**Hand-over after the visit: robot arm for machine loading**

The customer machines cast gearbox housings. Two people now lift them between a pallet, two machining centres and a washer, and the works doctor wants that stopped. They need a floor-standing six-axis industrial robot arm. We expect to sell 200 a year to shops like theirs.

What it must do:
- Carry 60 kg, gripper included, at the tool face, 2.6 m out from the centre line of the base.
- Turn its base 150° each way, and swing a full load at full stretch through a quarter turn in 2 s.
- Return to a taught point within ±0.3 mm.
- Run two shifts, about a million cycles a year, in coolant mist.

What it must fit:
- Gripper face to ISO 9409-1-100-6-M8, with a signal socket and two 6 mm air lines on the forearm.
- A steel plinth with a top of 800 x 600 mm, which we may drill. Connectors and cables may overhang at the back.
- The separate control cabinet, which is not part of this job: three-phase 400 V, 9 kW. Its two leads end in size 16B heavy-duty hoods.
- The plant's fork truck, which moves the arm between cells. Its tines are 120 x 50 mm and spread to 1,100 mm over the outsides. At that spread it may lift 850 kg.

Safety is to ISO 10218-1. The three main axes need end stops that hold at full speed, and a fitter must be able to free any axis with the drives off.

Works cost should stay under €30,000 without the cabinet.

The maker is a medium-sized machine builder. It has turning, milling, sheet-metal work, welding, painting and assembly in house. Around it are foundries of every kind, forges, moulders, extruders, gear cutters, heat treaters, spring makers, board assemblers and the usual drive and bearing catalogues.

---

**What 60 kg at 2.6 m asks**

The shoulder axis, J2, stands 290 mm ahead of the base axis, J1, and 750 mm up. The lower arm is 1,120 mm long. The forearm axis lies 222 mm above the elbow axis, J3, and the wrist axis, J5, is 1,170 mm along it. The tool face is 212 mm further. With the lower arm 80° forward and the straight line from J3 to J5 (1,191 mm) level, the tool face is 290 + 1,103 + 1,191 + 212 = 2,796 mm from J1.

There the load alone puts 60 x 9.81 x 2.51 = 1,475 N m on J2. With the links, estimated at 207 kg, the sum is about 3,760 N m. This is the most that weight asks of J2.

**Holding the arm up at the shoulder**

A 4.3 kW motor on a 171:1 cycloidal reducer gives 27 x 171 x 0.8 = 3,690 N m, about the reducer's rated 3,724. That falls just short at rest, with nothing left for motion. There are three ways out:
- A larger drive costs more and heats up just holding weight.
- A counterweight on a 0.6 m tail needs 2,400 / (9.81 x 0.6) = 408 kg for a useful share. That takes the arm to about a tonne, and the truck may lift 850 kg.
- A spring balancer weighs about 72 kg, so I take that.

Its barrel swings on trunnions behind the shoulder, and its rod pulls a crank pin 276 mm from J2. Two nested coils of 18 and 14 mm wire have rates of 14.0 and 8.6 N/mm. They pull with 3.4 kN at dead centre. With the arm 80° forward they are 235 mm shorter and pull with 3.4 + 22.6 x 0.235 = 8.7 kN. The lever is then 275 mm, which gives 2,400 N m and leaves J2 about 1,360 N m.

The whole stroke swings the wire's stress by about 360 MPa. I estimate that peened wire stands 405 for good and unpeened wire 300, so the springs are shot-peened.

The pull also bends the cheeks that hold the trunnions, by an estimated millimetre on the near side. The barrel therefore hangs in spherical plain bearings, which follow that tilt. Each carries 4.4 kN of a rated 65.

**Where the other motors sit**

J3's motor could stand at the shoulder and work through a parallel bar. That takes 13 kg off the elbow, or 13 x 9.81 x 1.10 = 140 N m off J2, under 4% of its load. It costs a bar and more bearings, so the motor sits on the elbow.

The wrist could be driven by three coaxial shafts from the elbow. That needs bevel gears, which are dear to set. Instead J5's motor lies in the forearm and drives by a 25 mm toothed belt, and J6's motor sits inside the wrist. The price is that their cables must pass through J4.

J1 and J2 share one motor type, and so do J4 and J5, which leaves four types to buy.

**Torque, axis by axis**

All reducers are bought cycloidal units. At 2.8 m one arc minute is 0.8 mm, so ordinary planetary boxes with several minutes of play are out. About a fifth of the motor torque is taken as lost.

- **J1.** The loaded arm has about 1,050 kg m² at full stretch. A quarter turn in 2 s at 83°/s needs ramps of 0.92 s, so 1,050 x 1.58 = 1,660 N m. Rated torque is 3,100. The weight tips the main bearings with about 4,500 N m; they bear 20,580.
- **J2.** It needs most with the lower arm about 35° forward and the forearm level. There the weight asks about 2,800 N m, and the balancer, still near dead centre, gives only 4.3 kN x 0.176 m = 760. That leaves 2,040 of 3,724. The balancer's pull, about 100 mm beside the bearings, tips them with up to 0.9 kN m of 7.05, and the quarter turn adds about 1.4. At J1's peak torque the sum would reach the rating, so at full stretch the cabinet's drive must be set to cap J1 at 5,000 N m, which makes 0.9 + 1.4 x 5,000 / 1,660 = 5.1.
- **J3.** Load, forearm and wrist ask 826 + 345 + 270 = 1,440 N m of 1,600; the elbow housing's own overhang adds a little.
- **J4.** A load bent square to the forearm asks 60 x 9.81 x 0.212 = 125 N m of 383. The main bearings carry about 1,140 N m at rest and far more when J3 accelerates, so they have rollers, rated 3,300.
- **J5.** It sees the same 125 N m, plus a little for the housing, of 410.
- **J6.** Its 178 N m holds a 60 kg load whose centre is 0.30 m off the axis.

**Iron below the shoulder, aluminium above**

At 200 a year and €30,000, the large links are sand castings. Milling the lower arm from plate would start with at least 1.46 x 0.40 x 0.144 m, nearly 230 kg, most of it swarf. A die for a part this long can't be paid back at this volume.

The base is cast iron and the turret ductile iron, where weight does little harm to the drives. Lower arm, elbow, forearm and tilt housing are A356 in temper T6. The lower arm is a closed box about 280 x 144 mm with 12 mm walls. The resting load stresses it by only about 6 MPa, so stiffness sets its size. Sand casting asks for draft, core windows and 2 to 3 mm of stock on machined faces.

Most small pieces are turned, milled or laser-cut, which needs no tools of their own.

**Fifteen lines through a turning base**

Thirteen cables and two air tubes feed the arm. A loop outside the base would sweep the cell, so they rise through a hollow J1 reducer in a steel tube of 70 mm bore. They are clamped in the base and again high on the turret. Between the clamps 552 mm hangs nearly straight, close to the axis. If that length took all the twist, it would see 170 / 0.552 = 308° a metre; the cables are rated for 360.

Above, a 46 mm conduit passes the shoulder and elbow in slack loops. Seven lines go on through the hollow J4 to the forearm. Its hatch carries the tool's socket and air unions. Gaskets seal the covers and lip seals the gears. The cable ways through J1 and J4 stay open, so some mist can get in there. Before release each mouth needs a cover that leaves the lines free to twist, and the mist test must show that it keeps the inside dry. Still to be worked out is how such a cover follows 170° each way at J1 and 180° at J4 without gripping the lines or wearing through.

**Stops, brakes and lifting**

A pin under the turret meets a padded steel block on the base 1° beyond ±170°. The block's free end is 28 x 30 mm and bends at about 40 kN. The loaded arm's ½ x 1,050 x 1.45² = 1,100 J would bend it by 28 mm; whether it takes that without breaking is to be tested. It is then replaced. J2 and J3 run against polyurethane buffers.

J3's lower stop comes early, because from 81° below square the wrist can meet the lower arm. At full speed the moving parts bring 310 J, which alone would squeeze the buffer by 25 mm. The weight presses on with up to 1,440 / 0.143 = 10 kN, so the buffer must take up 310 + 10 x 38 = 690 J and gives an estimated 38 mm, or 15°. It is therefore met at 64°, and the wrist stays 2° clear. The fold ends at 63°, so the forearm can still lie level with the lower arm right back.

Every motor has a spring-applied brake. J2's holds 44 x 171 = 7,500 N m, twice the load even with a broken spring. Six sunk buttons on the connector plate release them one by one from the 24 V supply. Freed under load, J2 and J3 sink, so a plate beside the buttons must say to sling the arm first.

With that supply off, someone pinned by the arm would stay pinned, so a battery for the buttons comes with each arm. It is a case with two sealed 12 V blocks of 1.2 Ah in series, and its size 16B hood plugs into the signal socket in place of the cabinet's lead. Even the largest brake may take no more than the 2 A that its button passes, and the blocks give that for a quarter of an hour. The case hangs on its charger beside the arm.

Fork pockets in a foot that must fit the 600 mm plinth would sit too close together for a load this tall. They go on the turret instead, 864 mm apart, with 150 x 110 mm inside.

**Building and servicing it**

The order is base, J1 reducer, turret, harness through the tube, then J1's motor. J2 and the lower arm follow, then the balancer, which is closed in a press. Elbow, forearm and wrist are built on the bench. J2's and J3's motors come out with their input gears while the joint stays together. The brake leaves with the motor, and nothing then holds the joint, so the need for safe service is missed here. Before release both joints need a bolt-in lock that holds the arm both ways, against its full weight and load and against the balancer. Still to be worked out are the pose in which it goes in, where it bolts to the castings, and its strength: at J2 for 3,760 N m downward and the balancer's 2,400 upward, at J3 for at least 1,440. The encoder cell is changed from outside.

**Check against the brief**

- 60 kg at 2.6 m: the reach is met, at 2,796 mm, and the other axes hold the load at rest. J3 isn't shown to: its 1,440 N m of 1,600 rests on estimated masses. Forearm and wrist must be weighed, and J3 needs a larger drive if they are too heavy.
- Base turn: met, ±170° for the 150° asked. Quarter turn in 2 s: met by calculation, with 1,660 N m of 3,100.
- ±0.3 mm, life in two shifts: not shown. The play at J1 and the reducers' life on the real cycle have to be worked out, then tested. Coolant mist: not met until the cable ways are covered, then to be tested.
- Socket, air lines and 16B connectors: met. Tool face: circle, threads and pilot are met, but its rim is 150 mm and must be turned to the standard's 125.
- Plinth: met; the foot is 713 x 540 mm, and the connector box with its plugs overhangs it at the back.
- 400 V: met. 9 kW: to be tested on the real cycle, as the motors add up to 16 kW.
- Truck: met; the tines stand 984 mm over the outsides, within the 1,100. The mass is estimated at 680 kg; the pieces as sized add up nearer 740, of 850.
- ISO 10218-1 as a whole: to be tested together with the cabinet, which holds the stop circuit.
- End stops at full speed: to be tested. By calculation J3's lower stop keeps the wrist clear of the lower arm, with the buffer squeezed to 64 + 15 = 79° of the 81° that are free. Those 2° rest on an estimated squeeze with the motor off, so the buffer must be measured and the motor's push added. J2's buffers still need such a sum. J1's block is spent after one such blow.
- Freeing an axis: met; the brake buttons work from the 24 V supply and, with that off, from the battery that comes with the arm.
- €30,000: not costed; quotes are needed before release. Sand castings, shared motors and the balancer in place of a larger J2 drive serve it.

The model doesn't yet have four changes needed before release: its cable ways are still open, J2 and J3 have no bolt-in lock, the tool face has no 125 mm rim, and the buttons have no warning plate. The battery case, which hangs apart from the arm, is left out of it too.

Weak spots that stay open:
- J3 has less than 10% in hand, and each 100 mm that the load's centre stands ahead of the tool face takes 59 N m of it. By 270 mm none is left, so the buyer must be asked where it lies.
- At J3's peak torque, J4's bearings come to an estimated 3,100 N m of 3,300, so the drive must be set to cap J3 at that peak, 4,000 N m; its motor could give 43 x 145 x 0.8 = 4,990.
- The thin-section bearings have only 0.01 mm of press on their shafts, so those seats must be held to k5.
- The castings of the base and the balancer barrel may hide small voids, so the first ones are X-rayed.

design.py (build123d, millimetres) builds the pieces and their assembly, and ends with product, the parts list, where each made piece names the folder of its shop programs. Its other words: bodies: what moves as one, the first standing still; joins: how the copies of a body hold; joints: a tree, each at 0 in the pose drawn; loops: pins that close a linkage; couples: gears, screws, belts and cables; springs: their two ends; cables: drawn only; order: each copy with the way it comes from, and how far; show: about six seconds of the product at work; stands: false if it is held, hung or bolted down; mounted: what a wall, door or bench holds; yearly: how many are made in a year; spec: the ratings, loads, sizes and flows of such a product; drives: what moves each axis; tools: tool points with their payload; unit: two parts of one bought reducer or screw; tolerances: datums, sizes and fits that matter, by piece. Part 1 of 6:

FILE: design.py
"""Six-axis industrial robot arm with a spring balancer: 60 kg at 2.6 m."""

import math
from bisect import bisect
from functools import cache
from itertools import accumulate
from typing import NamedTuple

from build123d import *


# ---------------------------------------------------------------- Axes
SHOULDER_X, SHOULDER_Z = 290, 750
ARM = 1120  # J2 to J3
LEAN = 19
RISE = 222  # J3 to the forearm's axis
FOREARM = 1170  # J3 to J5
WRIST = 212  # J5 to the tool face
J1_RANGE, J4_RANGE, J5_RANGE, J6_RANGE = 170, 180, 125, 360  # each way
J2_BACK, J2_FORWARD = 60, 80  # from upright
J3_DOWN, J3_UP = 63, 145  # from square to the lower arm, which the wrist can meet from 81 down; the squeezed buffer gives 15
PAYLOAD = 60

# ---------------------------------------------------------------- Shop standards
DRAFT = 1.5
STOCK = 3  # on cast faces that are machined
PLAY, WIDE_PLAY = 0.05, 0.1  # off the diameter of a pilot, and of one in a wide milled seat
GRIP, K5 = 0.01, (-0.007, 0.005)  # a bearing's pressed seat is drawn so much over its bore, and ground within these limits of that, which is k5
LEAD_IN, EDGE = 0.8, 0.6  # on milled bores and on turned corners
PITCH = {3: 0.5, 4: 0.7, 5: 0.8, 6: 1, 8: 1.25, 10: 1.5, 12: 1.75, 16: 2, 20: 2.5, 24: 3}
CLEARANCE = {3: 3.4, 4: 4.5, 5: 5.5, 6: 6.6, 8: 9, 10: 11, 12: 13.5, 16: 17.5}
HEAD = {3: 5.5, 4: 7, 5: 8.5, 6: 10, 8: 13, 10: 16, 12: 18, 16: 24}  # ISO 4762
HEX_KEY = {3: 2.5, 4: 3, 5: 4, 6: 5, 8: 6, 10: 8, 12: 10, 16: 14}
SHAFT_KEYWAY, HUB_KEYWAY = {6: 3.5, 8: 4, 10: 5}, {6: 2.8, 8: 3.3, 10: 3.3}  # DIN 6885, by the key's width
PRESSURE_ANGLE, BACKLASH = 20, 0.12  # off each gear's teeth, which move in the quench
COUNTERBORE = {4: 8, 5: 10, 6: 11, 8: 15, 10: 18, 12: 20, 16: 26}
WASHER = {8: (8.4, 16, 1.6), 10: (10.5, 20, 2), 12: (13, 24, 2.5)}  # ISO 7089, hardened to 300 HV
DRILL_POINT = 118
THIN_SHEET, BENT_SHEET, BEND_RADIUS = 2, 6, 6
CORD, GLAND_DEPTH, GLAND_WIDTH = 2, 1.6, 2.8  # O-rings and their grooves
PLUG_RING, SEAL_OVERSIZE = (10.2, 14, 1), 0.3  # DIN 7603, under a grease plug; on the rubber case of a shaft seal
SEAL_LEAD = 20  # the angle of the cone that leads a shaft into its seal, DIN 3760
GASKET, GASKET_GAP = 1, 0.8  # rubber sheet, as cut and as squeezed
DOWEL_LENGTH = {6: 16, 8: 20, 10: 30}  # by diameter
LINK_ZONE, REDUCER_ZONE = 0.12, 0.05  # the position of a dowel's hole from its pilot
DRAIN_PLUG, LARGE_DRAIN_PLUG = (10, 1, 8, 5), (16, 1.5, 10, 8)  # DIN 906: thread, pitch, length, socket

# ---------------------------------------------------------------- Base
FOOT_REAR, FOOT_FRONT, FOOT_WIDTH, FOOT_HEIGHT, FOOT_CORNER = -418, 295, 540, 40, 90
BASE_WALL = 10
DRUM_D, DECK = 484, 243
PAN_FLOOR, TUBE_SEAT, DRAIN_Z = 200, 203, 208  # the grease pan under the J1 reducer
TUNNEL_REAR, TUNNEL_WIDTH, TUNNEL_TOP = -425, 250, 246
TOWER_FRONT, TOWER_WIDTH, TOWER_TOP = -268, 96, 322
DRUM_RIBS, DRUM_RIB_D = [(-226, 134, 152), (208, 122, 135)], 32  # x, y each way, top
TUNNEL_RIB_X, TUNNEL_RIB = -325, (20, 6)  # wide and proud
BUTTRESS_X, BUTTRESS, BUTTRESS_KNEE, BUTTRESS_TOP = -284, (32, 288), 185, (112, 300)  # thick and wide at its foot; half its width and its height at the top
ANCHOR_HOLE = 22  # for M20 anchors
ANCHORS = [(x, side * y) for x, y in ((245, 175), (180, 225), (-290, 225), (-365, 175)) for side in (1, -1)]
FLOOR_DOWELS = [(-200, 232), (-200, -232)]
BOX_DEPTH, BOX_HEIGHT, BOX_Z, BOX_WALL, BOX_PLATE = 81, 234, 129, 6, 4
SOCKET_YS = (-72, -10)  # power, signals
OPENING_WIDTH, OPENING_HEIGHT = 190, 140  # from the box into the base
HARNESS_Y, HARNESS_LEG, HARNESS_SHELF, HARNESS_CLAMP = -26, 36, 80, 54
EARTH_Y, EARTH_Z, TERMINAL_LENGTH, EARTH_WASHER = 50, 38, 26, (6.4, 11, 0.7)  # the washer's teeth bite through the paint
BOARD_Y, BOARD_SIZE, BOARD_HOLES, BOARD_LIFT, BOARD_THICKNESS = 62, (72, 160), (62, 150), 30, 1.6
CELL_Y, CELL_Z, CELL, CELL_THREADS = -41, 213, (14.5, 50.5), (20, 17)  # the encoders' backup cell, size AA; the threads of its holder and of the cap
GUARD, GUARD_HOLE = (60, 112, 8), 18  # the brake release buttons lie sunk in it
J1_TUBE = (70, 80, 408)  # bore, outside, top
STOP_BLOCK, STOP_BLOCK_TIP, STOP_BLOCK_FREE = (170, 28, 30), 226, 78  # its free end bends and takes up an overrun of J1; it is then replaced
STOP_PAD = (30, 26, 4)
STOP_PIN_R, STOP_PIN_D, STOP_PIN_LENGTH = 244, 40, 44
STOP_SHANK, STOP_STUD = (32, 22), (20, 46)  # diameter, and how far each reaches into the turret

# ---------------------------------------------------------------- Turret
TABLE_SEAT, TABLE_UNDER, TABLE_TOP, TABLE_PLATE, TABLE_D = 318, 314, 388, 14, 384
GEAR_ROOM_D, GEAR_ROOM_TOP, SEAL_SEAT = 288, 366, 397
GEAR_MOUTH_D, GEAR_MOUTH_TOP = 284, 326  # bored, to leave a land for the carrier's O-ring
J1_MODULE, J1_TEETH, J1_FACE = 2.5, (26, 110), (331, 361)  # pinion, centre gear
J1_MOTOR_ANGLE, J1_MOTOR_Z = 83, 500
J1_BEARING, J1_SEAL = (100, 125, 13), (80, 100, 10)  # bore, outside, width
J1_GEAR_CIRCLE, J1_INPUT_FLANGE = 142, 160  # the heads of the centre gear's screws pass outside its bearing
PINION_SEAT, PINION_BEARING_Z = (376, 408), 378  # the bore in the motor's tower for the pinion's bearing
TUBE_CLAMP_Y, TUBE_CLAMP_Z = -12, 720  # the pad on the far cheek, high over the J1 tube, from whose clamp the harness hangs
NOSE_UNDER, NOSE_HALF = 338, 31
WALL_NEAR, WALL_MID, WALL_FAR, WALL_SKIN = -62, -24, 44, 9
J2_SEAT, J2_MOTOR_Y, J2_WELL_D = -72, -36, 270
UPRIGHT = [(114, 386, 14), (292, 386, 14), (328, 452, -20), (392, 522, 24), (SHOULDER_X, SHOULDER_Z, 233), (40, 560, -60)]
FRONT_LUG, REAR_TAB = (477, 653, 58), [(47, 800, 12), (130, 800, 12), (130, 887, 12), (47, 887, 12)]
J2_STOP_R, J2_STOP_Y, J2_LUG = 184, -106, (72, 36, 80)  # the axis of the buffers; length, thickness and height of their lugs
J2_LUG_CORNERS = (54, 8)  # the outer one leaves the way to the J1 carrier's screws free
J2_BUFFER = (80, 80, 12, 16)  # diameter, height, thread and length of its stud; it is so hard that the arm stops short of the balancer
J2_OUTLET_ANGLE, J2_MARK_R, J2_MARK_Y = 105, 222, -86
TRUNNION_X, TRUNNION_Z, TRUNNION_BOSS, TRUNNION_CIRCLE, TRUNNION_FLANGE = -378, 757, 80, 122, 12
BALANCER_Y, TRUNNION_INNER, TRUNNION_OUTER = -218, 179, 210
BRACKET_PLATE = 16
NEAR_BRACKET = [(TRUNNION_X, TRUNNION_Z, 78), (-305, 524, -40), (-232, 518, 20), (-244, 462, -24), (-206, 388, 12), (58, 388, 12), (52, 560, -56), (-42, 690, 40),
                (-120, 722, 66), (-172, 756, 48), (-240, 848, -42), (-300, 795, 34)]
BRACKET_PANEL = [(-122, 548, 16), (-22, 548, 14), (-40, 690, 32), (-128, 712, 24), (-176, 684, 16)]
FAR_BRACKET = [(TRUNNION_X, TRUNNION_Z, 76), (-272, 470, -40), (-192, 386, 12), (-112, 386, 12), (-40, 548, -60), (120, 626, 14), (120, 858, 14), (-70, 896, -96)]
SADDLE_X, SADDLE_FLOOR, SADDLE_KNEE, SADDLE_TOP = -192, 488, (-310, 130), 630  # the web between the cheeks: its height under the barrel; where and on what radius it rises to the near cheek
BRACE_X, BRACE_FOOT, BRACE_TOP, BRACE_WALL = -44, -140, 650, 10  # the web behind the near cheek's front edge
STAY_ENDS, STAY_TOP = ((56, -264), (112, -56)), 440  # the rib from the near cheek's foot to the upright
WEB_WALL, WEB_TOE, WEB_ROUND = 12, 22, 4  # of saddle and stay; how far the webs' ends stand off the middle of a wall; their edges and fillets
FORK_X, FORK_Z, FORK_Y = -15, 388, 280
FORK_TUBE, FORK_WINDOW = (430, 160, 120, 5), (304, 88, 10)
FORK_PLATE, FORK_PLATE_SPAN, FORK_PLATE_Z, FORK_SCREW_SPAN = (130, 78, 12), 374, 381, 95
FORK_SPACER = (40, 60, 60, 5)  # wide, high, long, wall: it sets the pocket so far out that a tine passes the conduit
POINTER_X, POINTER_Y, POINTER_Z = -342, -28, 380

# ---------------------------------------------------------------- Balancer, along X from its trunnions
CRANK_R, CRANK_ANGLE, CRANK_BOSS = 276, 190, 60
BARREL_D, BARREL_REAR, BARREL_FRONT, BARREL_WALL, BARREL_MOUTH = 300, -166, 326, 7, 252
BARREL_BOSS = 175  # from its axis to the faces of the trunnion bosses
LID, LIFTING_EYE = 20, (68, 168, 24, 25)  # eye: along, up, outer radius, hole
SPRING_SEAT, PISTON_D, PISTON_BACK = 312, 246, -150  # the piston at dead centre
SPRINGS = {"Outer spring": (18, 240, 7, 590), "Inner spring": (14, 184, 9.25, 645)}  # wire, outside, active coils, free length
ROD_D, ROD_THREAD, EYE_R, EYE_WIDTH, EYE_SHANK = 40, 24, 36, 46, 80
SPRING_RING = (188, 200, 10)  # bore, outside and height of the rib that centres both springs
GUIDE_D, GUIDE_LENGTH, GUIDE_SEAT, ROD_BUSH, WIPER = 44, 76, 296, 30, (50, 7)
PIN_D, NEEDLE_D, NEEDLE_WIDTH, NEEDLE_GRIP = 40, 47, 20, 0.05  # HK4020-2RS in the rod's eye, whose drawn cup is held by its press alone
SWIVEL, SWIVEL_RING, SWIVEL_BALL = (30, 47, 22), 18, 40.7  # GE30-UK-2RS to ISO 12240-1 on each trunnion: bore, outside and width; the outer ring's width; the ball
SWIVEL_SEAT, SWIVEL_RELIEF, SWIVEL_FLOAT = 19, (41, 24), 1  # the seat's depth; diameter and depth of the room behind it; end play on each pin
SWIVEL_GRIP, M7 = 0.02, (-0.005, 0.02)  # the seat is drawn so much under the ring, and bored within these limits of that, which is M7

# ---------------------------------------------------------------- Lower arm, along Z from J2
HUB_R, HEAD_R = 200, 143
ARM_NEAR, ARM_PARTING, ARM_INNER, ARM_BELLY, HEAD_NEAR, ARM_WALL = -270, -188, -165, -126, -215, 12
ARM_OUTLINE = [(0, 0, HUB_R), (0, ARM, HEAD_R), (-526, 900, -400), (-219, 270, -110)]
POCKET_R, POCKET_FLOOR, HUB_BOSS_R, SPOKE, RIB = 170, -206, 72, 60, 80
CRANK_WIDTH, CRANK_GAP = 116, 52
J2_CASE_SEAT, J3_CASE_SEAT = -180, -175
CORE_WINDOWS, CORE_WINDOW_X, CORE_WINDOW_D = (400, 590, 780), 25, 70
ARM_CLAMPS, CLAMP_PAD = [(39, 338), (19, 906)], -274
ARM_PLUG = (-48, 42)
HUB_PLUG = (18, -104)  # behind the conduit
J2_DOG, J2_DOG_ANGLES = (192, 20), (65, 80)  # its distance from J2 and the radius of its ends
J2_DOG_RIB = (305, 12, 57)  # behind each end of the dog: how far from J2 it ends, half its thickness, its height
J2_DOG_PLINTH = (14, 50, 14)  # it passes under the buffers: degrees beyond each end of the dog, width, height
EYE_RECESS, EYE_RECESS_AT = (120, 30), (-138, 534)  # diameter and width; the balancer's lifting eye dips into it as the rear buffer gives
J3_STOP_R, J3_STOP_Y, J3_LUG = 143, -146, (54, 70, 37)  # the axis of the buffers; width, length and height of the lugs behind them
J3_BUFFER, BUFFER_PLATE = (50, 40, 84), 4  # it takes up 310 J in 30% of squeeze
J3_INDEX_R, J3_INDEX_Y = 155, -125

# ---------------------------------------------------------------- Elbow housing, from J3
ELBOW_R, ELBOW_FAR, ELBOW_SHOULDER, ELBOW_NEAR, COLLAR_NEAR = 174, 18, -70, -112, -120
J3_SEAT, J3_MOTOR_Y, ELBOW_TOP = -78, -44, 226
CASE_REAR, CASE_STEP, CASE_FRONT, CASE_R, SHROUD_R = 105, 194, 255, 119.5, 114
J4_SEAT, J4_ROOM_D, J4_ROOM_FLOOR, PINION_ROOM = 188, 130, 136, 58
ELBOW_WALL, KIDNEY_R, KIDNEY_WIDTH, ELBOW_PORT_X, J3_OUTLET_ANGLE = 12, 100, 22, 160, 165
RIM_WEB, KIDNEY_WINDOWS = (50, 135), ((-52, -22), (54, 118))  # from and to, in degrees; the gusset stands on the wall between the windows
J4_MODULE, J4_TEETH, J4_FACE, J4_MOTOR_ANGLE = 2, (24, 62), (140, 164), -18
J3_DOG, J3_DOG_FLANK = (120, 164, 42), 10  # inner and outer radius and height of the dog on the collar; half the angle between its flanks
RAMP_X, RAMP_ANGLE, RAMP_LEG, RAMP_LENGTH, RAMP_CLAMPS = -30, 25, 45, 190, (110, 165)  # so far in that the conduit clears the lower arm with J3 right up

# ---------------------------------------------------------------- Forearm, from J5
ROOT, ROOT_R, ROOT_FLANGE, THROAT, FOREARM_WALL = -893, 114, 19, -185, 7
# x, bottom, top, far side, near side, fullness, parting
FOREARM_ROWS = [(-876, -93, 93, -93, 93, 2, 0), (-790, -93, 93, -93, 93, 2, 0), (-690, -94, 94, -94, 99, 2.3, 0), (-580, -96, 96, -97, 108, 2.7, 0), (-490, -103, 103, -103, 114, 3.1, 0),
                (-420, -104, 104, -108, 119, 3.5, 0), (-320, -105, 105, -112, 140, 4, 0), (-240, -103, 103, -112, 145, 4, 0), (THROAT, -100, 100, -112, 145, 4, 0)]
SIDE_PAD, SIDE_PAD_Y = [(-738, 0, 70), (-380, 0, 90)], -123
HATCH, HATCH_SHEET, HATCH_SCREW_XS = [(-703, 0, 46), (-502, 0, 58)], 3, (-702, -603, -504)
USER_SOCKET_X, AIR_XS = -556, (-512, -478)
FORK_GAP = 88  # each side of the axis
NEAR_CHEEK, NEAR_RIM, BELT_COVER_HEIGHT = [(-289, 0, 98), (0, 0, 107)], -165, 42
FAR_CHEEK, FAR_RIM, CABLE_COVER_HEIGHT = [(-289, 0, 85), (0, 0, 85)], 118, 48
COVER_RIM, COVER_FLANGE, COVER_WALL, COVER_STOCK = 18, 8, 4, 2
CAP_SEAT, CAP_SPIGOT, CAP_CIRCLE, CAP_FLANGE = 106, 90, 104, (118, 6)  # the cap that holds the far bearing of J5
J5_CASE_SEAT, J5_PLATE_SEAT, J5_PLATE = -116, -143, 10
BELT_PITCH, BELT_TEETH, BELT_WIDTH, PULLEY_TEETH, BELT_SPAN, PULLEY_Y = 5, 150, 25, (30, 36), 292.46, -181  # HTD 750-5M-25
J4_SLEEVE = (38, 45)  # bore, outside
SMALL_BEARING, INPUT_BEARING, J4_SEAL, J5_SEAL = (60, 78, 10), (20, 42, 12), (45, 62, 8), (25, 47, 7)  # bore, outside, width

# ---------------------------------------------------------------- Wrist, from J5
TILT_R, TILT_HALF, TILT_REAR, TILT_FRONT, NOSE_R, TILT_ROOM = 88, 84, -92, 104, 82, 116
TILT_LUG, TILT_LUG_AT, TILT_LUG_SIDES = (70, 50, 8), (45, -77), (24, 50)  # under the nose: length, height and corner; x and z; toward the near and the far side
J5_SEAT, J6_CASE_SEAT, J6_FACE = -80, 150, 182
FLANGE_D, FLANGE_NECK, FLANGE_DISC = 150, 132, 18
TOOL_CIRCLE, TOOL_PILOT, TOOL_PILOT_DEPTH, TOOL_PIN = 100, 63, 6, 8  # ISO 9409-1-100-6-M8
STUB_D, STUB_BORE, STUB_LENGTH, STUB_CIRCLE = 60, 30, 25, 45
SETTING_ROOM, SETTING_PIN = 0.4, 5  # the stub and the bearing cap have so much play, and are pinned once they are set true

# ---------------------------------------------------------------- Harness
CONDUIT_D = 46
CLAMP, CLAMP_EAR = (84, 40, 31, 68), 8  # length, width, height of the saddle, between its screws
CLIP_SPACER = (5.3, 10, 10)  # bore, outside, length
WRAP = 56  # the length of the rubber wrap in each clamp of J1
BOW_Z, BOW_R = 40, 100  # the lowest point and the radius of the slack bow under the J1 tube
ARCH_R, ARCH_ANGLE, DROP_R = 64, 33, 50  # from the tube clamp the lines arch between the J1 motor and the upright, and drop to the conduit
BUNDLE_CLIP_X, BUNDLE_CLIP_Y = -510, 78  # over a metre of cable from the elbow's last clamp, which takes the twist of J4
ELBOW_LOOP, ELBOW_LOOP_R = 116, 68  # the loop's centre beyond that clamp, and its radius
CLIP_X, CLIP_Z, WRIST_LOOP_X, WRIST_LOOP_R = -150, -54, -225, 56  # the J6 pair rolls under the cable cover on eight diameters
LAID_BEND = 33  # the radius on which the pair turns back before its clip, where it never flexes
DRUM_WRAP, DRUM_FLOOR, DRUM_GROOVE, DRUM_WALL = 135, 20, (28, 44), 4  # degrees of cable on the drum with J5 at zero; heights over the stub
GUIDE_PLATE, GUIDE_PAD, GUIDE_CLAMP, GUIDE_SLANT = 8, (-84, 620, 110), (258, 568), -32
GUIDE_KNEE, GUIDE_FALL, GUIDE_WIDTH = (74, 622), -18, 76
GUIDE_CREASE, GUIDE_SET, GUIDE_BEND, GUIDE_RADIUS = 20, 118, 45, 10  # so far past its knee the guide is cranked inward, which keeps the conduit out of the fork pocket's way
MARK, INDEX_DOT = (14, 16, 1.5), 3  # a plate with a line on one link, and a drilled dot on the next


class Motor(NamedTuple):
    """An AC servo motor: its flange face is z = 0, the shaft points to -z."""
    name: str
    square: int
    length: int
    flange: int
    pilot: float
    circle: int
    screw: int
    shaft: int
    reach: int
    key: tuple
    tip_screw: int
    grams: int


MAIN_MOTOR = Motor("AC servo motor 4.3 kW, 27 N m rated, 81 N m peak, 3000 rpm, 180 flange, with 24 V spring brake 44 N m and 23-bit absolute encoder", 180, 360, 18, 114.3, 200, 12, 35, 79, (10, 8, 50), 12, 25000)
ELBOW_MOTOR = Motor("AC servo motor 3 kW, 14.3 N m rated, 43 N m peak, 3000 rpm, 130 flange, with 24 V spring brake 16 N m and 23-bit absolute encoder", 130, 270, 14, 110, 145, 8, 24, 55, (8, 7, 40), 8, 13000)
WRIST_MOTOR = Motor("AC servo motor 1.8 kW, 5.7 N m rated, 17 N m peak, 4500 rpm, 100 flange, with 24 V spring brake 8 N m and 23-bit absolute encoder", 100, 215, 12, 95, 115, 8, 19, 45, (6, 6, 32), 6, 6200)
FLANGE_MOTOR = Motor("AC servo motor 750 W, 2.4 N m rated, 7.2 N m peak, 5000 rpm, 80 flange, with 24 V spring brake 3.2 N m and 23-bit absolute encoder", 80, 150, 10, 70, 90, 6, 19, 35, (6, 6, 25), 6, 3000)
PILOT_HEIGHT, SHAFT_SHOULDER, END_GAP = 4, 6, 0.5  # the gap lets the end screw draw a hub onto the shoulder


class Reducer(NamedTuple):
    """A two-stage cycloidal reducer: the carrier's face is z = 0, its back z = length."""
    name: str
    ratio: float
    length: int
    carrier: int
    body: int
    flange: int
    flange_from: int
    flange_to: int
    spigot: int
    bore: int
    sun: int
    cranks: int
    rings: tuple
    grams: int
    passages: tuple = ()  # for the grease, each side of each crank: diameter, circle, degrees from the crank
    rollers: tuple = ()  # count and diameter in each main bearing, where these aren't ball bearings


J1_REDUCER = Reducer("hollow cycloidal reducer size 320, 35.61:1, 3136 N m rated, 7840 N m peak, main bearings 20580 N m", 35.61, 100, 360, 440, 440, 6, 75, 390, 104, 116, 224, (292, 393), 76000, (16, 264, 26))
J2_REDUCER = Reducer("cycloidal reducer size 380, 171:1, 3724 N m rated, 9310 N m peak, main bearings 7050 N m", 171, 108, 236, 272, 325, 73, 108, 325, 56, 42, 130, (148, 258), 42000)
J3_REDUCER = Reducer("cycloidal reducer size 160, 145:1, 1600 N m rated, 4000 N m peak, main bearings 4000 N m", 145, 97, 176, 204, 232, 69, 97, 232, 40, 30, 96, (108, 186), 19000)
J4_REDUCER = Reducer("hollow cycloidal reducer size 60, 32.54:1, 580 N m rated, 1450 N m peak, roller main bearings 3300 N m", 32.54, 97, 170, 194, 228, 69, 89, 190, 63, 68, 112, (133, 193), 16000, (8, 120, 23), (60, 7))
J5_REDUCER = Reducer("cycloidal reducer size 42, 81:1, 412 N m rated, 1029 N m peak, main bearings 1660 N m", 81, 62, 116, 136, 164, 36, 52, 126, 24, 23, 60, (96, 132), 6000)
J6_REDUCER = Reducer("cycloidal reducer size 25, 93:1, 245 N m rated, 612 N m peak, main bearings 784 N m", 93, 60, 104, 150, 150, 6, 32, 116, 32, 30, 66, (48, 119), 4200)
CARRIER_PILOT = 4  # how deep a carrier sits in its link


class Clip(NamedTuple):
    """A rubber-lined P-clip: it stands on z = 0, the cables run along y, and the screw is at x = reach."""
    bore: int
    width: int
    band: float
    liner: float
    screw: int
    hole: float
    reach: float
    run: float
    arc: int
    grams: tuple

    @property
    def eye(self):
        return self.bore / 2 + self.liner + self.band

    @property
    def legs(self):
        return 2 * self.band + 0.2


CABLE_CLIP = Clip(12, 12, 0.8, 1.5, 5, 5.3, 13.5, 5.93, 289, (5.9, 1.3))  # it squeezes the J6 pair, which is 13 across
BUNDLE_CLIP = Clip(18, 15, 1, 1.8, 6, 6.4, 17, 7.85, 296, (12.4, 2.5))  # it squeezes the seven lines through J4, which are 20 across
CLIP_BEND, CLIP_RIM = 1.5, 1.2


# ================================================================ Planes and patterns
def up(z, x=0, y=0):
    return Plane((x, y, z), (1, 0, 0), (0, 0, 1))


def down(z, x=0, y=0):
    return Plane((x, y, z), (1, 0, 0), (0, 0, -1))


def near(y, x=0, z=0):
    return Plane((x, y, z), (1, 0, 0), (0, -1, 0))


def far(y, x=0, z=0):
    return Plane((x, y, z), (-1, 0, 0), (0, 1, 0))


def ahead(x, y=0, z=0):
    return Plane((x, y, z), (0, 1, 0), (1, 0, 0))


def behind(x, y=0, z=0):
    return Plane((x, y, z), (0, -1, 0), (-1, 0, 0))


def turned(plane, angle):
    return Plane(plane.location * Rot(0, 0, angle))


def radial(plane, radius, angle, slant=0):
    """On a round face about the plane's normal, looking outward; slant leans it toward that normal."""
    return Plane(turned(plane, angle).location * Pos(radius, 0, 0) * Rot(0, 90 - slant, 0))


def polar(radius, angle):
    return radius * math.cos(math.radians(angle)), radius * math.sin(math.radians(angle))


def arc(d, angles):
    return tuple(polar(d / 2, a) for a in angles)


def ring(d, count, start=0):
    return arc(d, [start + 360 * k / count for k in range(count)])


def groups(d, count, start, pitch):
    """Evenly spaced groups of three on a circle."""
    return arc(d, [start + 360 * k / count + n * pitch for k in range(count) for n in (-1, 0, 1)])


def corners(length, width):
    return tuple((u * length / 2, v * width / 2) for u, v in ((1, 1), (-1, 1), (-1, -1), (1, -1)))


def pair(span):
    return (-span / 2, 0), (span / 2, 0)


CENTRE = ((0, 0),)

# ================================================================ Where the links stand
WORLD = Location()
ON_ARM = Pos(SHOULDER_X, 0, SHOULDER_Z) * Rot(0, -LEAN, 0)
ON_ELBOW = Pos((ON_ARM * Pos(0, 0, ARM)).position)
ON_WRIST = ON_ELBOW * Pos(FOREARM, 0, RISE)
CRANK = polar(CRANK_R, CRANK_ANGLE)
CRANK_AT = (ON_ARM * Pos(CRANK[0], BALANCER_Y, CRANK[1])).position
TRUNNION_AT = Vector(TRUNNION_X, BALANCER_Y, TRUNNION_Z)
ON_BARREL = Pos(TRUNNION_AT) * Rot(0, math.degrees(math.atan2(TRUNNION_Z - CRANK_AT.Z, CRANK_AT.X - TRUNNION_X)), 0)
EYE_OUT = (CRANK_AT - TRUNNION_AT).length
DEAD_CENTRE = math.hypot(SHOULDER_X - TRUNNION_X, SHOULDER_Z - TRUNNION_Z) - CRANK_R
DRAWN_OUT = EYE_OUT - DEAD_CENTRE
J1_MOTOR_XY = polar(J1_MODULE * sum(J1_TEETH) / 2, J1_MOTOR_ANGLE)
J4_OFFSET = polar(J4_MODULE * sum(J4_TEETH) / 2, J4_MOTOR_ANGLE)
J4_MOTOR_YZ = (J4_OFFSET[0], RISE + J4_OFFSET[1])
BOX_REAR = TUNNEL_REAR - BOX_DEPTH - 2 * GASKET_GAP
BRACKET_FACE = BALANCER_Y - TRUNNION_OUTER

J1_AT = down(TABLE_SEAT).location
J2_AT = ON_ARM * near(J2_SEAT).location
J3_AT = ON_ELBOW * near(J3_SEAT).location
J4_AT = ON_ELBOW * ahead(J4_SEAT, 0, RISE).location
J5_AT = ON_WRIST * near(J5_SEAT).location
J6_AT = ON_WRIST * behind(J6_FACE).location
J1_MOTOR_AT = turned(up(J1_MOTOR_Z, *J1_MOTOR_XY), 180).location
J2_MOTOR_AT = turned(far(J2_MOTOR_Y, SHOULDER_X, SHOULDER_Z), -90).location
J3_MOTOR_AT = ON_ELBOW * far(J3_MOTOR_Y).location
J4_MOTOR_AT = ON_ELBOW * turned(behind(CASE_REAR, *J4_MOTOR_YZ), 90).location
J5_MOTOR_AT = ON_WRIST * far(J5_PLATE_SEAT, -BELT_SPAN).location
J6_MOTOR_AT = ON_WRIST * turned(behind(TILT_FRONT), 180).location
TRUNNION_PINS = [near(BRACKET_FACE, TRUNNION_X, TRUNNION_Z).location, far(BALANCER_Y + TRUNNION_OUTER, TRUNNION_X, TRUNNION_Z).location]
CRANK_PIN_AT = ON_ARM * near(BALANCER_Y - CRANK_WIDTH / 2, *CRANK).location
STOP_BLOCK_AT = turned(up(TOWER_TOP - STOP_BLOCK[2], -STOP_BLOCK_TIP), 180).location
OVERRUN = 1  # degrees from the end of a range to its buffer
J2_STOPS = [(J2_DOG_ANGLES[0] - J2_FORWARD - OVERRUN, 1), (J2_DOG_ANGLES[1] + J2_BACK + OVERRUN, -1)]
J2_STOP_LAG = math.degrees(math.acos(J2_STOP_R / J2_DOG[0]))  # from the end of the dog to where the axis of the buffer that it touches comes nearest to J2
J2_LUG_BACK = J2_DOG[1] + J2_BUFFER[1] + J2_LUG[1] / 2 - polar(J2_DOG[0], J2_STOP_LAG)[1]
J2_LUGS = [turned(near(WALL_NEAR, SHOULDER_X, SHOULDER_Z), angle - way * J2_STOP_LAG).location * Pos(J2_STOP_R, -way * J2_LUG_BACK) for angle, way in J2_STOPS]
J2_BUFFERS = [lug * face(way * J2_LUG[1] / 2, 0, WALL_NEAR - J2_STOP_Y).location for lug, face, (_, way) in zip(J2_LUGS, (far, near), J2_STOPS)]
J3_STOPS = (J3_DOWN - 90 + OVERRUN, 270 - J3_UP - OVERRUN)  # where J2 then lies, seen from the elbow
J3_DOG_ANGLE = sum(J3_STOPS) / 2
J3_STRIKE = J3_DOG_ANGLE - J3_STOPS[0] - J3_DOG_FLANK  # each way from the lower arm's length to the face of a buffer
J3_BUFFERS = [turned(near(J3_STOP_Y, 0, ARM), way * J3_STRIKE - 90).location * face(-way * J3_BUFFER[2], J3_STOP_R).location for face, way in ((far, 1), (near, -1))]
J3_BEDS = [Plane(at * near(J3_BUFFER[1] / 2).location) for at in J3_BUFFERS]
J2_MARK_AT = turned(near(J2_MARK_Y, SHOULDER_X, SHOULDER_Z), sum(J2_DOG_ANGLES) / 2).location * Pos(J2_MARK_R, 0)
ELBOW_MARKS = [turned(down(-HEAD_R - 9, 0, COLLAR_NEAR + 12), 90), down(RISE - SHROUD_R - 4, CASE_FRONT - 11)]  # of J3 and J4
FORK_SIDES = [near(-FORK_Y, FORK_X, FORK_PLATE_Z).location, far(FORK_Y, FORK_X, FORK_PLATE_Z).location]
GUIDE_AT = near(BRACKET_FACE).location
ON_GUIDE = turned(up(0, *GUIDE_KNEE), GUIDE_FALL)
RAMP_AT = ON_ELBOW * Pos(RAMP_X, ELBOW_NEAR, ELBOW_TOP)
ON_RAMP = RAMP_AT * Pos(0, BEND_RADIUS, 0) * Rot(RAMP_ANGLE, 0, 0) * Pos(0, 0, BEND_RADIUS + BENT_SHEET)
HARNESS_BRACKET_AT = Pos(TUNNEL_REAR, HARNESS_Y, BOX_Z - OPENING_HEIGHT / 2) * Rot(0, 0, -90)
EARTH_AT = behind(TUNNEL_REAR - EARTH_WASHER[2], EARTH_Y, EARTH_Z).location
CLIP_AT = ON_WRIST * turned(far(FAR_RIM + CLIP_SPACER[2], CLIP_X, CLIP_Z), 90).location
BUNDLE_CLIP_AT = ON_WRIST * turned(near(BUNDLE_CLIP_Y, BUNDLE_CLIP_X), -90).location
STUB_AT = ON_WRIST * far(TILT_HALF - 4).location
DRUM_AT = STUB_AT * Pos(0, 0, STUB_LENGTH)
BEARING_CAP_AT = ON_WRIST * far(CAP_SEAT).location
CLAMPS = [turned(up(TABLE_TOP + 18, 205, 112), 90).location,
          turned(near(BRACKET_FACE - GUIDE_PLATE + GUIDE_SET, *GUIDE_CLAMP), GUIDE_SLANT).location,
          *(ON_ARM * near(CLAMP_PAD, *spot).location for spot in ARM_CLAMPS),
          *(ON_RAMP * Pos(0, along, 0) for along in RAMP_CLAMPS),
          HARNESS_BRACKET_AT * Pos(0, BEND_RADIUS + HARNESS_CLAMP, BEND_RADIUS + BENT_SHEET),
          far(TUBE_CLAMP_Y, 0, TUBE_CLAMP_Z).location]
SOCKETS = [behind(BOX_REAR - BOX_PLATE, y, BOX_Z).location for y in SOCKET_YS]
BOARD_AT = ahead(BOX_REAR + BOARD_LIFT, BOARD_Y, BOX_Z).location
CELL_HOLDER_AT = behind(BOX_REAR - BOX_PLATE, CELL_Y, CELL_Z).location


# ================================================================ Machined features
class Seat(NamedTuple):
    """A milled floor and all above it to high: round (size is a diameter) or (length, width, corner radius). mouth: the height of a rim with a lead-in."""
    floor: Plane
    size: float | tuple
    high: float
    mouth: float = 0
    spots: tuple = CENTRE


class Holes(NamedTuple):
    """Drilled holes with a full diameter down to depth; with thread, tapped so deep; blind ones end in the drill's point."""
    top: Plane
    spots: tuple
    d: float
    depth: float
    thread: float = 0
    pitch: float = 0
    blind: bool = False
    reamed: bool = False

    @property
    def core(self):
        return round((self.d - self.pitch) * 10 + 0.01) / 10 if self.thread else self.d


class Screws(NamedTuple):
    """A set of socket cap screws on a body: seat is the plane under their heads, grip the length that they clamp."""
    body: str
    size: int
    length: int
    grip: float
    seat: Location
    spots: tuple

    def plane(self, piece, lift=0):
        return Plane(piece.inverse() * self.seat).offset(lift)

    def through(self, piece=WORLD, start=0, depth=None):
        return Holes(self.plane(piece, -start), self.spots, CLEARANCE[self.size], depth or self.grip - start)

    def sunk(self, high, piece=WORLD):
        return Seat(self.plane(piece), COUNTERBORE[self.size], high, spots=self.spots)

    def on_washers(self, high, piece=WORLD):
        """The counterbores and holes for a set with a washer under each head."""
        _, outside, thickness = WASHER[self.size]
        return Seat(self.plane(piece, -thickness), outside + 0.5, high + thickness, spots=self.spots), self.through(piece, thickness)

    def tapped(self, piece=WORLD, wall=None):
        """The threads that they go into: blind, or right through a wall."""
        pitch, top = PITCH[self.size], self.plane(piece, -self.grip)
        thread = wall or math.ceil(self.length - self.grip + 2 * pitch)
        return Holes(top, self.spots, self.size, wall or math.ceil(thread + 2 * pitch), thread, pitch, blind=not wall)

    def bottomed(self, piece):
        """Threads down to a flat floor, which keeps them from the grease behind it."""
        return self.tapped(piece, self.tapped(piece).thread)

    def places(self):
        return [self.seat * Pos(u, v) for u, v in self.spots]


class Dowels(NamedTuple):
    """The pin that clocks a link on the pilot of its reducer and keeps it from slipping; face lies between the two and looks into the link."""
    body: str
    d: int
    face: Location
    spots: tuple

    def in_reducer(self, at):
        return Holes(Plane(at.inverse() * self.face), self.spots, self.d, DOWEL_LENGTH[self.d] / 2, blind=True, reamed=True)

    def in_link(self, piece=WORLD):
        return Holes(Plane(piece.inverse() * self.face * down(0).location), tuple((u, -v) for u, v in self.spots), self.d, DOWEL_LENGTH[self.d] / 2 + 1, blind=True, reamed=True)

    def places(self):
        return [self.face * Pos(u, v) * Rot(0, 0, math.degrees(math.atan2(v, u))) for u, v in self.spots]


class Pins(NamedTuple):
    """Two ISO 2338 pins, flush with top, whose holes are reamed through a piece that has been set true and on into its link."""
    body: str
    length: int
    grip: float
    top: Location
    circle: int

    def through(self, piece):
        return Holes(Plane(piece.inverse() * self.top), ring(self.circle, 2), SETTING_PIN, self.grip, reamed=True)

    def in_link(self, piece):
        holes = self.through(piece)
        return holes._replace(top=holes.top.offset(-self.grip), depth=self.length - self.grip + 2, blind=True)

    def places(self):
        return [self.top * Pos(u, v, -self.length) for u, v in ring(self.circle, 2)]


def without(feature, spots):
    return feature._replace(spots=tuple(spot for spot in feature.spots if spot not in spots))


def grease_way(top, length, plug=DRAIN_PLUG):
    """A long drilling, tapped at its mouth for a DIN 906 plug."""
    return Holes(top, CENTRE, plug[0], length, plug[2] + 6, plug[1], blind=True)


def stud_hole(at, buffer):
    size, length = buffer[2:]
    return Holes(Plane(at), CENTRE, size, length + 8, length + 4, PITCH[size], blind=True)


def index_dot(top):
    """It faces the line of a zero mark when its axis is at zero."""
    return Holes(top, CENTRE, INDEX_DOT, 2, blind=True)


def grease_port(top, wall):
    """M10x1 for a DIN 908 plug, through a wall."""
    return Holes(top, CENTRE, 10, wall, wall, 1)


def spin(profile, at=Plane.XY):
    """The solid of a profile of (radius, height) points about the plane's normal."""
    return at * Solid.revolve(Face(Wire.make_polygon([(r, 0, z) for r, z in profile])), 360, Axis.Z)


def cutter(feature):
    """What one seat or hole takes away, about its own origin."""
    if isinstance(feature, Holes):
        r, core = feature.d / 2, feature.core / 2
        point = core / math.tan(math.radians(DRILL_POINT / 2)) * feature.blind
        step = [(r, -feature.thread), (core, -feature.thread), (core, -feature.depth)] if 0 < feature.thread < feature.depth else [(r, -feature.depth)]
        return spin([(0, 0), (r, 0), *step, (0, -feature.depth - point)])
    if isinstance(feature.size, tuple):
        return Solid.extrude(outline(rounded_box(*feature.size)), (0, 0, feature.high))
    r, mouth = feature.size / 2, feature.mouth
    rim = [(r, mouth - LEAD_IN), (r + LEAD_IN, mouth), (r + LEAD_IN, feature.high)] if mouth else [(r, feature.high)]
    return spin([(0, 0), (r, 0), *dict.fromkeys(rim), (0, feature.high)])


def machine(features):
    """Cuts the seats, and then the holes, from the part that is being built."""
    for kind in (Seat, Holes):
        cuts = [f[0].location * Pos(u, v) * cutter(f) for f in features if isinstance(f, kind) for u, v in f.spots]
        if cuts:
            add(cuts, mode=Mode.SUBTRACT)


def threads(features):
    """The tapped holes among these features, as the product lists them."""
    return [{"male": False, "d": f.d, "pitch": f.pitch, "from": list(f.top.from_local_coords((u, v, 0))), "to": list(f.top.from_local_coords((u, v, -f.thread)))}
            for f in features if isinstance(f, Holes) and f.thread for u, v in f.spots]


def thread(male, d, pitch, start, end):
    return {"male": male, "d": d, "pitch": pitch, "from": [0, 0, start], "to": [0, 0, end]}


# ================================================================ Cast forms
def outline(circles, inset=0):
    """The face wrapped anticlockwise round circles (x, y, radius); a negative radius is a hollow."""
    circles = [(Vector(x, y), r - inset) for x, y, r in circles]
    if len(circles) == 1:
        return Pos(circles[0][0]) * Face(Wire.make_circle(circles[0][1]))
    runs = list(zip(circles, circles[1:] + circles[:1]))
    normals = [math.atan2((b - a).Y, (b - a).X) - math.acos((ra - rb) / (b - a).length) for (a, ra), (b, rb) in runs]
    edges = []
    for k, ((a, ra), (b, rb)) in enumerate(runs):
        on = lambda centre, r, angle: centre + Vector(math.cos(angle), math.sin(angle)) * r
        start, end = normals[k - 1], normals[k]
        sweep = (end - start) % math.tau - math.tau * (ra < 0)
        edges += [Edge.make_three_point_arc(on(a, ra, start), on(a, ra, start + sweep / 2), on(a, ra, end)), Edge.make_line(on(a, ra, end), on(b, rb, end))]
    return Face(Wire(edges))


def rounded_box(length, width, r, x=0, y=0):
    spots = dict.fromkeys(corners(length - 2 * r, width - 2 * r))
    return [(x + u, y + v, r) for u, v in spots]


def disc(d, x=0, y=0):
    return [(x, y, d / 2)]


def boss(circles, at, high, edge=0, inset=0, draft=DRAFT):
    """A drafted pad that stands on the plane, with its top edge rounded."""
    face = outline(circles, inset)
    pad = Solid.extrude_taper(face, (0, 0, high), draft) if draft else Solid.extrude(face, (0, 0, high))
    return at * (pad.fillet(edge, pad.faces().sort_by(Axis.Z)[-1].edges()) if edge else pad)


def slab(circles, at, front, back, edges=(0, 0), inset=0):
    """Two pads back to back, parted on the plane."""
    return boss(circles, at, front, edges[0], inset) + boss(circles, Plane.XY, back, edges[1], inset).mirror(Plane.XY).moved(at.location)


def blend(casting, solid, radius=5):
    """Adds a solid to the casting that is being built, with a fillet all round its foot."""
    add(solid)
    rims = [set(face.edges()) for face in casting.faces()]
    fillet([edge for edge in casting.edges(Select.NEW) if sum(edge in rim for rim in rims) == 2], radius)


def prism(points, at, length):
    """A profile of (u, v) corners, each with a radius if it has a third number, drawn out along the plane's normal."""
    face = Face(Wire.make_polygon([p[:2] for p in points]))
    for u, v, r in (p for p in points if len(p) > 2):
        face = face.fillet_2d(r, [face.vertices().sort_by_distance((u, v, 0))[0]])
    return at * Solid.extrude(face, (0, 0, length))


def section(x, y0, y1, z0, z1, n, mid, slope):
    """A sculpted outline across X; n is 2 for an ellipse and 4 for a full one. Both halves lean in from mid by the draft."""
    y, half, edges = (y0 + y1) / 2, (y1 - y0) / 2, []
    for high in (z1 - mid, z0 - mid):
        lean = slope * abs(high)
        turns = [k * math.pi / 400 for k in range(401)]
        rise = [abs(math.sin(t)) ** (2 / n) if 0 < k < 400 else 0 for k, t in enumerate(turns)]
        fine = [Vector(x, y + (half - lean * r) * math.copysign(abs(math.cos(t)) ** (2 / n), math.cos(t)), mid + high * r) for t, r in zip(turns, rise)]
        run = [0, *accumulate((b - a).length for a, b in zip(fine, fine[1:]))]
        spots = [(bisect(run, s := run[-1] * k / 12) - 1, s) for k in range(1, 12)]
        points = [fine[0], *(fine[i] + (fine[i + 1] - fine[i]) * ((s - run[i]) / (run[i + 1] - run[i])) for i, s in spots), fine[-1]]
        ways = [Vector(0, -lean, way * high).normalized() * (run[-1] / 12) for way in (1, -1)]
        edges.append(Edge.make_spline(points, ways, parameters=list(range(13)), scale=False))
    return Wire(edges)

def sculpt(rows, at, wall=0, count=20):
    """A smooth solid along X through rows, lofted at even steps on curves that never overshoot them; with wall, the room inside."""
    rates = [[(v - u) / (b[0] - a[0]) for u, v in zip(a, b)] for a, b in zip(rows, rows[1:])]
    slopes = [rates[0], *([2 * p * q / (p + q) if p * q > 0 else 0 for p, q in zip(a, b)] for a, b in zip(rates, rates[1:])), rates[-1]]
    wires = []
    for i in range(count):
        x = rows[0][0] + (rows[-1][0] - rows[0][0]) * i / (count - 1)
        k = min(bisect([row[0] for row in rows], x), len(rows) - 1) - 1
        h = rows[k + 1][0] - rows[k][0]
        t = (x - rows[k][0]) / h
        r = [(1 + 2 * t) * (1 - t) ** 2 * a + t * (1 - t) ** 2 * h * p + t * t * (3 - 2 * t) * b + t * t * (t - 1) * h * q for a, b, p, q in zip(rows[k], rows[k + 1], slopes[k], slopes[k + 1])]
        wires.append(at * section(r[0], r[1] + wall, r[2] - wall, r[3] + wall, r[4] - wall, r[5], r[6], math.tan(math.radians(DRAFT))))
    return Solid.make_loft(wires)


# ================================================================ Screws, ISO 4762 class 12.9
# Between a reducer and its link they are tightened to 37 (M8), 73 (M10), 128 (M12) and 318 N m (M16).
def motor_screws(body, motor, at, length):
    return Screws(body, motor.screw, length, motor.flange, at * Pos(0, 0, motor.flange), ring(motor.circle, 4, 45))


def tip_screw(body, motor, at, length, grip):
    """The screw in the end of a motor's shaft."""
    return Screws(body, motor.tip_screw, length, grip, at * down(-motor.reach - grip).location, CENTRE)


def clamp_screws(body, at, length=50):
    return Screws(body, 6, length, CLAMP[2] + CLAMP_EAR, at * Pos(0, 0, CLAMP[2] + CLAMP_EAR), pair(CLAMP[3]))


def cover_spots(circles, xs):
    """Screws 8 inside the rim of a cover: at both ends, and in pairs at these places along it."""
    (x0, _, r0), (x1, _, r1) = circles
    return ((x1 + r1 - 8, 0), (x0 - r0 + 8, 0), *((x, side * (r0 + (r1 - r0) * (x - x0) / (x1 - x0) - 8)) for x in xs for side in (1, -1)))


SCREWS = {
    "J1 tube screw": Screws("base", 6, 16, 7, up(TUBE_SEAT + 7).location, ring(108, 4, 45)),
    "J1 case screw": Screws("base", 12, 75, 56, up(DECK + 56).location, ring(414, 16, 11.25)),
    "J1 stop screw": Screws("base", 10, 35, STOP_BLOCK[2] - 11, STOP_BLOCK_AT * Pos(STOP_BLOCK[0] - 30, 0, STOP_BLOCK[2] - 11), pair(26)),
    "Box screw": Screws("base", 6, 100, TUNNEL_REAR - BOX_REAR + BOX_PLATE, behind(BOX_REAR - BOX_PLATE, 0, BOX_Z).location, corners(TUNNEL_WIDTH - 25, BOX_HEIGHT - 25)),
    "Bracket screw": Screws("base", 6, 16, BENT_SHEET, HARNESS_BRACKET_AT * near(-BENT_SHEET, 0, -22).location, pair(60)),
    "Base clamp screw": clamp_screws("base", CLAMPS[6], 45),
    "Earth screw": Screws("base", 6, 10, 1 + EARTH_WASHER[2], EARTH_AT * Pos(0, 0, 1), CENTRE),
    "Power socket screw": Screws("base", 4, 10, 6, SOCKETS[0] * Pos(0, 0, 6), corners(32, 103)),
    "Signal socket screw": Screws("base", 4, 10, 6, SOCKETS[1] * Pos(0, 0, 6), corners(32, 103)),
    "Board screw": Screws("base", 3, 8, BOARD_THICKNESS, BOARD_AT * Pos(0, 0, BOARD_THICKNESS), corners(*BOARD_HOLES)),
    "Standoff screw": Screws("base", 3, 8, BOX_PLATE, behind(BOX_REAR - BOX_PLATE, BOARD_Y, BOX_Z).location, corners(*BOARD_HOLES)),
    "Guard screw": Screws("base", 4, 12, GUARD[2], behind(BOX_REAR - BOX_PLATE - GUARD[2], BOARD_Y, BOX_Z).location, ring(GUARD[1] - 14, 2, 90)),
    "J1 gear screw": Screws("J1 input", 8, 25, 14, up(J1_FACE[0] + 14).location, ring(J1_GEAR_CIRCLE, 6)),
    "J1 carrier screw": Screws("turret", 16, 90, TABLE_TOP - 2 - TABLE_SEAT, up(TABLE_TOP - 2).location, groups(320, 3, 39, 11)),
    "J1 motor screw": motor_screws("turret", MAIN_MOTOR, J1_MOTOR_AT, 35),
    "J1 pinion screw": tip_screw("J1 rotor", MAIN_MOTOR, J1_MOTOR_AT, 30, 5),
    "J2 carrier screw": Screws("turret", 16, 40, 19, far(J2_SEAT + 19, SHOULDER_X, SHOULDER_Z).location, ring(184, 12)),
    "J2 motor screw": motor_screws("turret", MAIN_MOTOR, J2_MOTOR_AT, 35),
    "J2 gear screw": tip_screw("J2 rotor", MAIN_MOTOR, J2_MOTOR_AT, 80, 62),
    "Near trunnion screw": Screws("turret", 8, 16, 4, TRUNNION_PINS[0] * Pos(0, 0, 4), ring(TRUNNION_CIRCLE, 8)),
    "Far trunnion screw": Screws("turret", 8, 16, 4, TRUNNION_PINS[1] * Pos(0, 0, 4), ring(TRUNNION_CIRCLE, 8)),
    "Near fork screw": Screws("turret", 12, 30, FORK_PLATE[2], FORK_SIDES[0] * Pos(0, 0, FORK_PLATE[2]), tuple((u + w, 0) for u, _ in pair(FORK_PLATE_SPAN) for w, _ in pair(FORK_SCREW_SPAN))),
    "Far fork screw": Screws("turret", 12, 30, FORK_PLATE[2], FORK_SIDES[1] * Pos(0, 0, FORK_PLATE[2]), tuple((u + w, 0) for u, _ in pair(FORK_PLATE_SPAN) for w, _ in pair(FORK_SCREW_SPAN))),
    "Guide screw": Screws("turret", 8, 20, GUIDE_PLATE, near(BRACKET_FACE - GUIDE_PLATE, GUIDE_PAD[0] - 9, GUIDE_PAD[1] + 3).location, corners(60, 70)),
    "Pointer screw": Screws("turret", 4, 10, THIN_SHEET, behind(POINTER_X - THIN_SHEET, 0, POINTER_Z).location, pair(18)),
    "Turret clamp screw": clamp_screws("turret", CLAMPS[0]),
    "Tube clamp screw": clamp_screws("turret", CLAMPS[7]),
    "Guide clamp screw": clamp_screws("turret", CLAMPS[1], 45),
    "Lid screw": Screws("barrel", 8, 25, 11, ON_BARREL * behind(BARREL_REAR - 11).location, ring(274, 12, 15)),
    "J2 case screw": Screws("lower arm", 12, 45, 23.5, ON_ARM * near(J2_CASE_SEAT - 23.5).location, arc(290, [*(26 + 11.25 * k for k in range(13)), *(-26 - 11.25 * k for k in range(12))])),
    "J3 case screw": Screws("lower arm", 10, 45, 29, ON_ARM * near(J3_CASE_SEAT - 29, 0, ARM).location, arc(208, [group + 13 * (k - 3.5) for group in (90, 210, 330) for k in range(8)])),
    "Crank screw": Screws("lower arm", 8, 16, 4, CRANK_PIN_AT * Pos(0, 0, 4), ring(80, 6)),
    "Front buffer screw": Screws("lower arm", 8, 20, BUFFER_PLATE, ON_ARM * J3_BUFFERS[0] * Pos(0, 0, BUFFER_PLATE), CENTRE),
    "Rear buffer screw": Screws("lower arm", 8, 20, BUFFER_PLATE, ON_ARM * J3_BUFFERS[1] * Pos(0, 0, BUFFER_PLATE), CENTRE),
    "Lower clamp screw": clamp_screws("lower arm", CLAMPS[2]),
    "Upper clamp screw": clamp_screws("lower arm", CLAMPS[3]),
    "J3 carrier screw": Screws("elbow", 10, 45, 23, ON_ELBOW * far(J3_SEAT + 23).location, ring(144, 12)),
    "J3 motor screw": motor_screws("elbow", ELBOW_MOTOR, J3_MOTOR_AT, 30),
    "J3 gear screw": tip_screw("J3 rotor", ELBOW_MOTOR, J3_MOTOR_AT, 90, 73),
    "Ramp screw": Screws("elbow", 6, 16, BENT_SHEET, RAMP_AT * near(-BENT_SHEET, -20, -30).location, pair(28)),
    "Ramp clamp screw": clamp_screws("elbow", CLAMPS[4], 45),
    "End clamp screw": clamp_screws("elbow", CLAMPS[5], 45),
    "J4 carrier screw": Screws("elbow", 8, 80, 65, ON_ELBOW * behind(J4_SEAT - 65, 0, RISE).location, groups(152, 3, 23, 13.5)),
    "J4 motor screw": motor_screws("elbow", WRIST_MOTOR, J4_MOTOR_AT, 25),
    "J4 pinion screw": tip_screw("J4 rotor", WRIST_MOTOR, J4_MOTOR_AT, 16, 4),
    "J4 gear screw": Screws("J4 input", 5, 35, 28, ON_ELBOW * behind(J4_SEAT - 10 - 28, 0, RISE).location, ring(80, 6)),
    "J4 case screw": Screws("forearm", 8, 25, 11, ON_WRIST * behind(ROOT - 11).location, ring(210, 12, 15)),
    "J4 sleeve screw": Screws("forearm", 5, 12, 5, ON_WRIST * behind(ROOT + 16).location, ring(62, 4, 45)),
    "J5 case screw": Screws("forearm", 6, 35, 24, ON_WRIST * near(J5_CASE_SEAT - 24).location, ring(150, 12, 15)),
    "J5 motor screw": motor_screws("forearm", WRIST_MOTOR, J5_MOTOR_AT, 20),
    "Motor plate screw": Screws("forearm", 6, 20, J5_PLATE, ON_WRIST * near(J5_PLATE_SEAT - J5_PLATE, -BELT_SPAN).location, ((0, 62), (0, -62), (74, -40), (74, 40))),
    "Motor pulley screw": tip_screw("J5 rotor", WRIST_MOTOR, J5_MOTOR_AT, 16, 4),
    "Reducer pulley screw": Screws("J5 input", 6, 16, 4, ON_WRIST * near(J5_PLATE_SEAT - WRIST_MOTOR.reach - 4).location, CENTRE),
    "Bearing cap screw": Screws("forearm", 5, 20, CAP_FLANGE[1], BEARING_CAP_AT * Pos(0, 0, CAP_FLANGE[1]), ring(CAP_CIRCLE, 4, 45)),
    "Belt cover screw": Screws("forearm", 5, 12, 4 + GASKET_GAP, ON_WRIST * near(NEAR_RIM - GASKET_GAP - 4).location, cover_spots(NEAR_CHEEK, (-233, -55))),
    "Cable cover screw": Screws("forearm", 5, 12, 4 + GASKET_GAP, ON_WRIST * turned(far(FAR_RIM + GASKET_GAP + 4), 180).location, cover_spots(FAR_CHEEK, (-233, -55))),
    "Clip screw": Screws("forearm", CABLE_CLIP.screw, 20, CABLE_CLIP.legs + CLIP_SPACER[2], CLIP_AT * Pos(CABLE_CLIP.reach, 0, CABLE_CLIP.legs), CENTRE),
    "Bundle clip screw": Screws("forearm", BUNDLE_CLIP.screw, 12, BUNDLE_CLIP.legs, BUNDLE_CLIP_AT * Pos(BUNDLE_CLIP.reach, 0, BUNDLE_CLIP.legs), CENTRE),
    "Hatch screw": Screws("forearm", 4, 10, HATCH_SHEET + GASKET_GAP, ON_WRIST * near(SIDE_PAD_Y - GASKET_GAP - HATCH_SHEET).location, cover_spots(HATCH, HATCH_SCREW_XS)),
    "User socket screw": Screws("forearm", 3, 6, 3, ON_WRIST * near(SIDE_PAD_Y - GASKET_GAP - HATCH_SHEET - 3, USER_SOCKET_X).location, corners(27, 27)),
    "J5 carrier screw": Screws("wrist", 10, 60, 41, ON_WRIST * near(J5_SEAT - 41).location, arc(78, [post + side for post in (60, 180, 300) for side in (-15, 15)])),
    "Stub screw": Screws("wrist", 5, 35, STUB_LENGTH, DRUM_AT, ring(STUB_CIRCLE, 4, 45)),
    "Drum screw": Screws("wrist", 4, 30, DRUM_FLOOR, DRUM_AT * Pos(0, 0, DRUM_FLOOR), ring(48, 2, 90)),
    "J6 case screw": Screws("wrist", 6, 75, 65, ON_WRIST * ahead(TILT_FRONT + 65).location, ring(134, 12, 15)),
    "J6 motor screw": motor_screws("wrist", FLANGE_MOTOR, J6_MOTOR_AT, 20),
    "Wrist cover screw": Screws("wrist", 4, 10, THIN_SHEET + GASKET_GAP, ON_WRIST * behind(TILT_REAR - GASKET_GAP - THIN_SHEET).location, ring(104, 4, 45)),
    "J6 gear screw": tip_screw("J6 rotor", FLANGE_MOTOR, J6_MOTOR_AT, 16, 4),
    "Flange screw": Screws("flange", 6, 30, 20, ON_WRIST * ahead(J6_FACE + 20).location, ring(78, 9, 30)),
}
WASHERS = {f"{joint} screw": f"{joint} washer" for joint in ("J2 case", "J3 case", "J3 carrier", "J4 carrier")}  # these heads would sink into the cast aluminium
PINS = {"Stub pin": Pins("wrist", 32, STUB_LENGTH, DRUM_AT, STUB_CIRCLE), "Bearing cap pin": Pins("forearm", 16, CAP_FLANGE[1], SCREWS["Bearing cap screw"].seat, CAP_CIRCLE)}
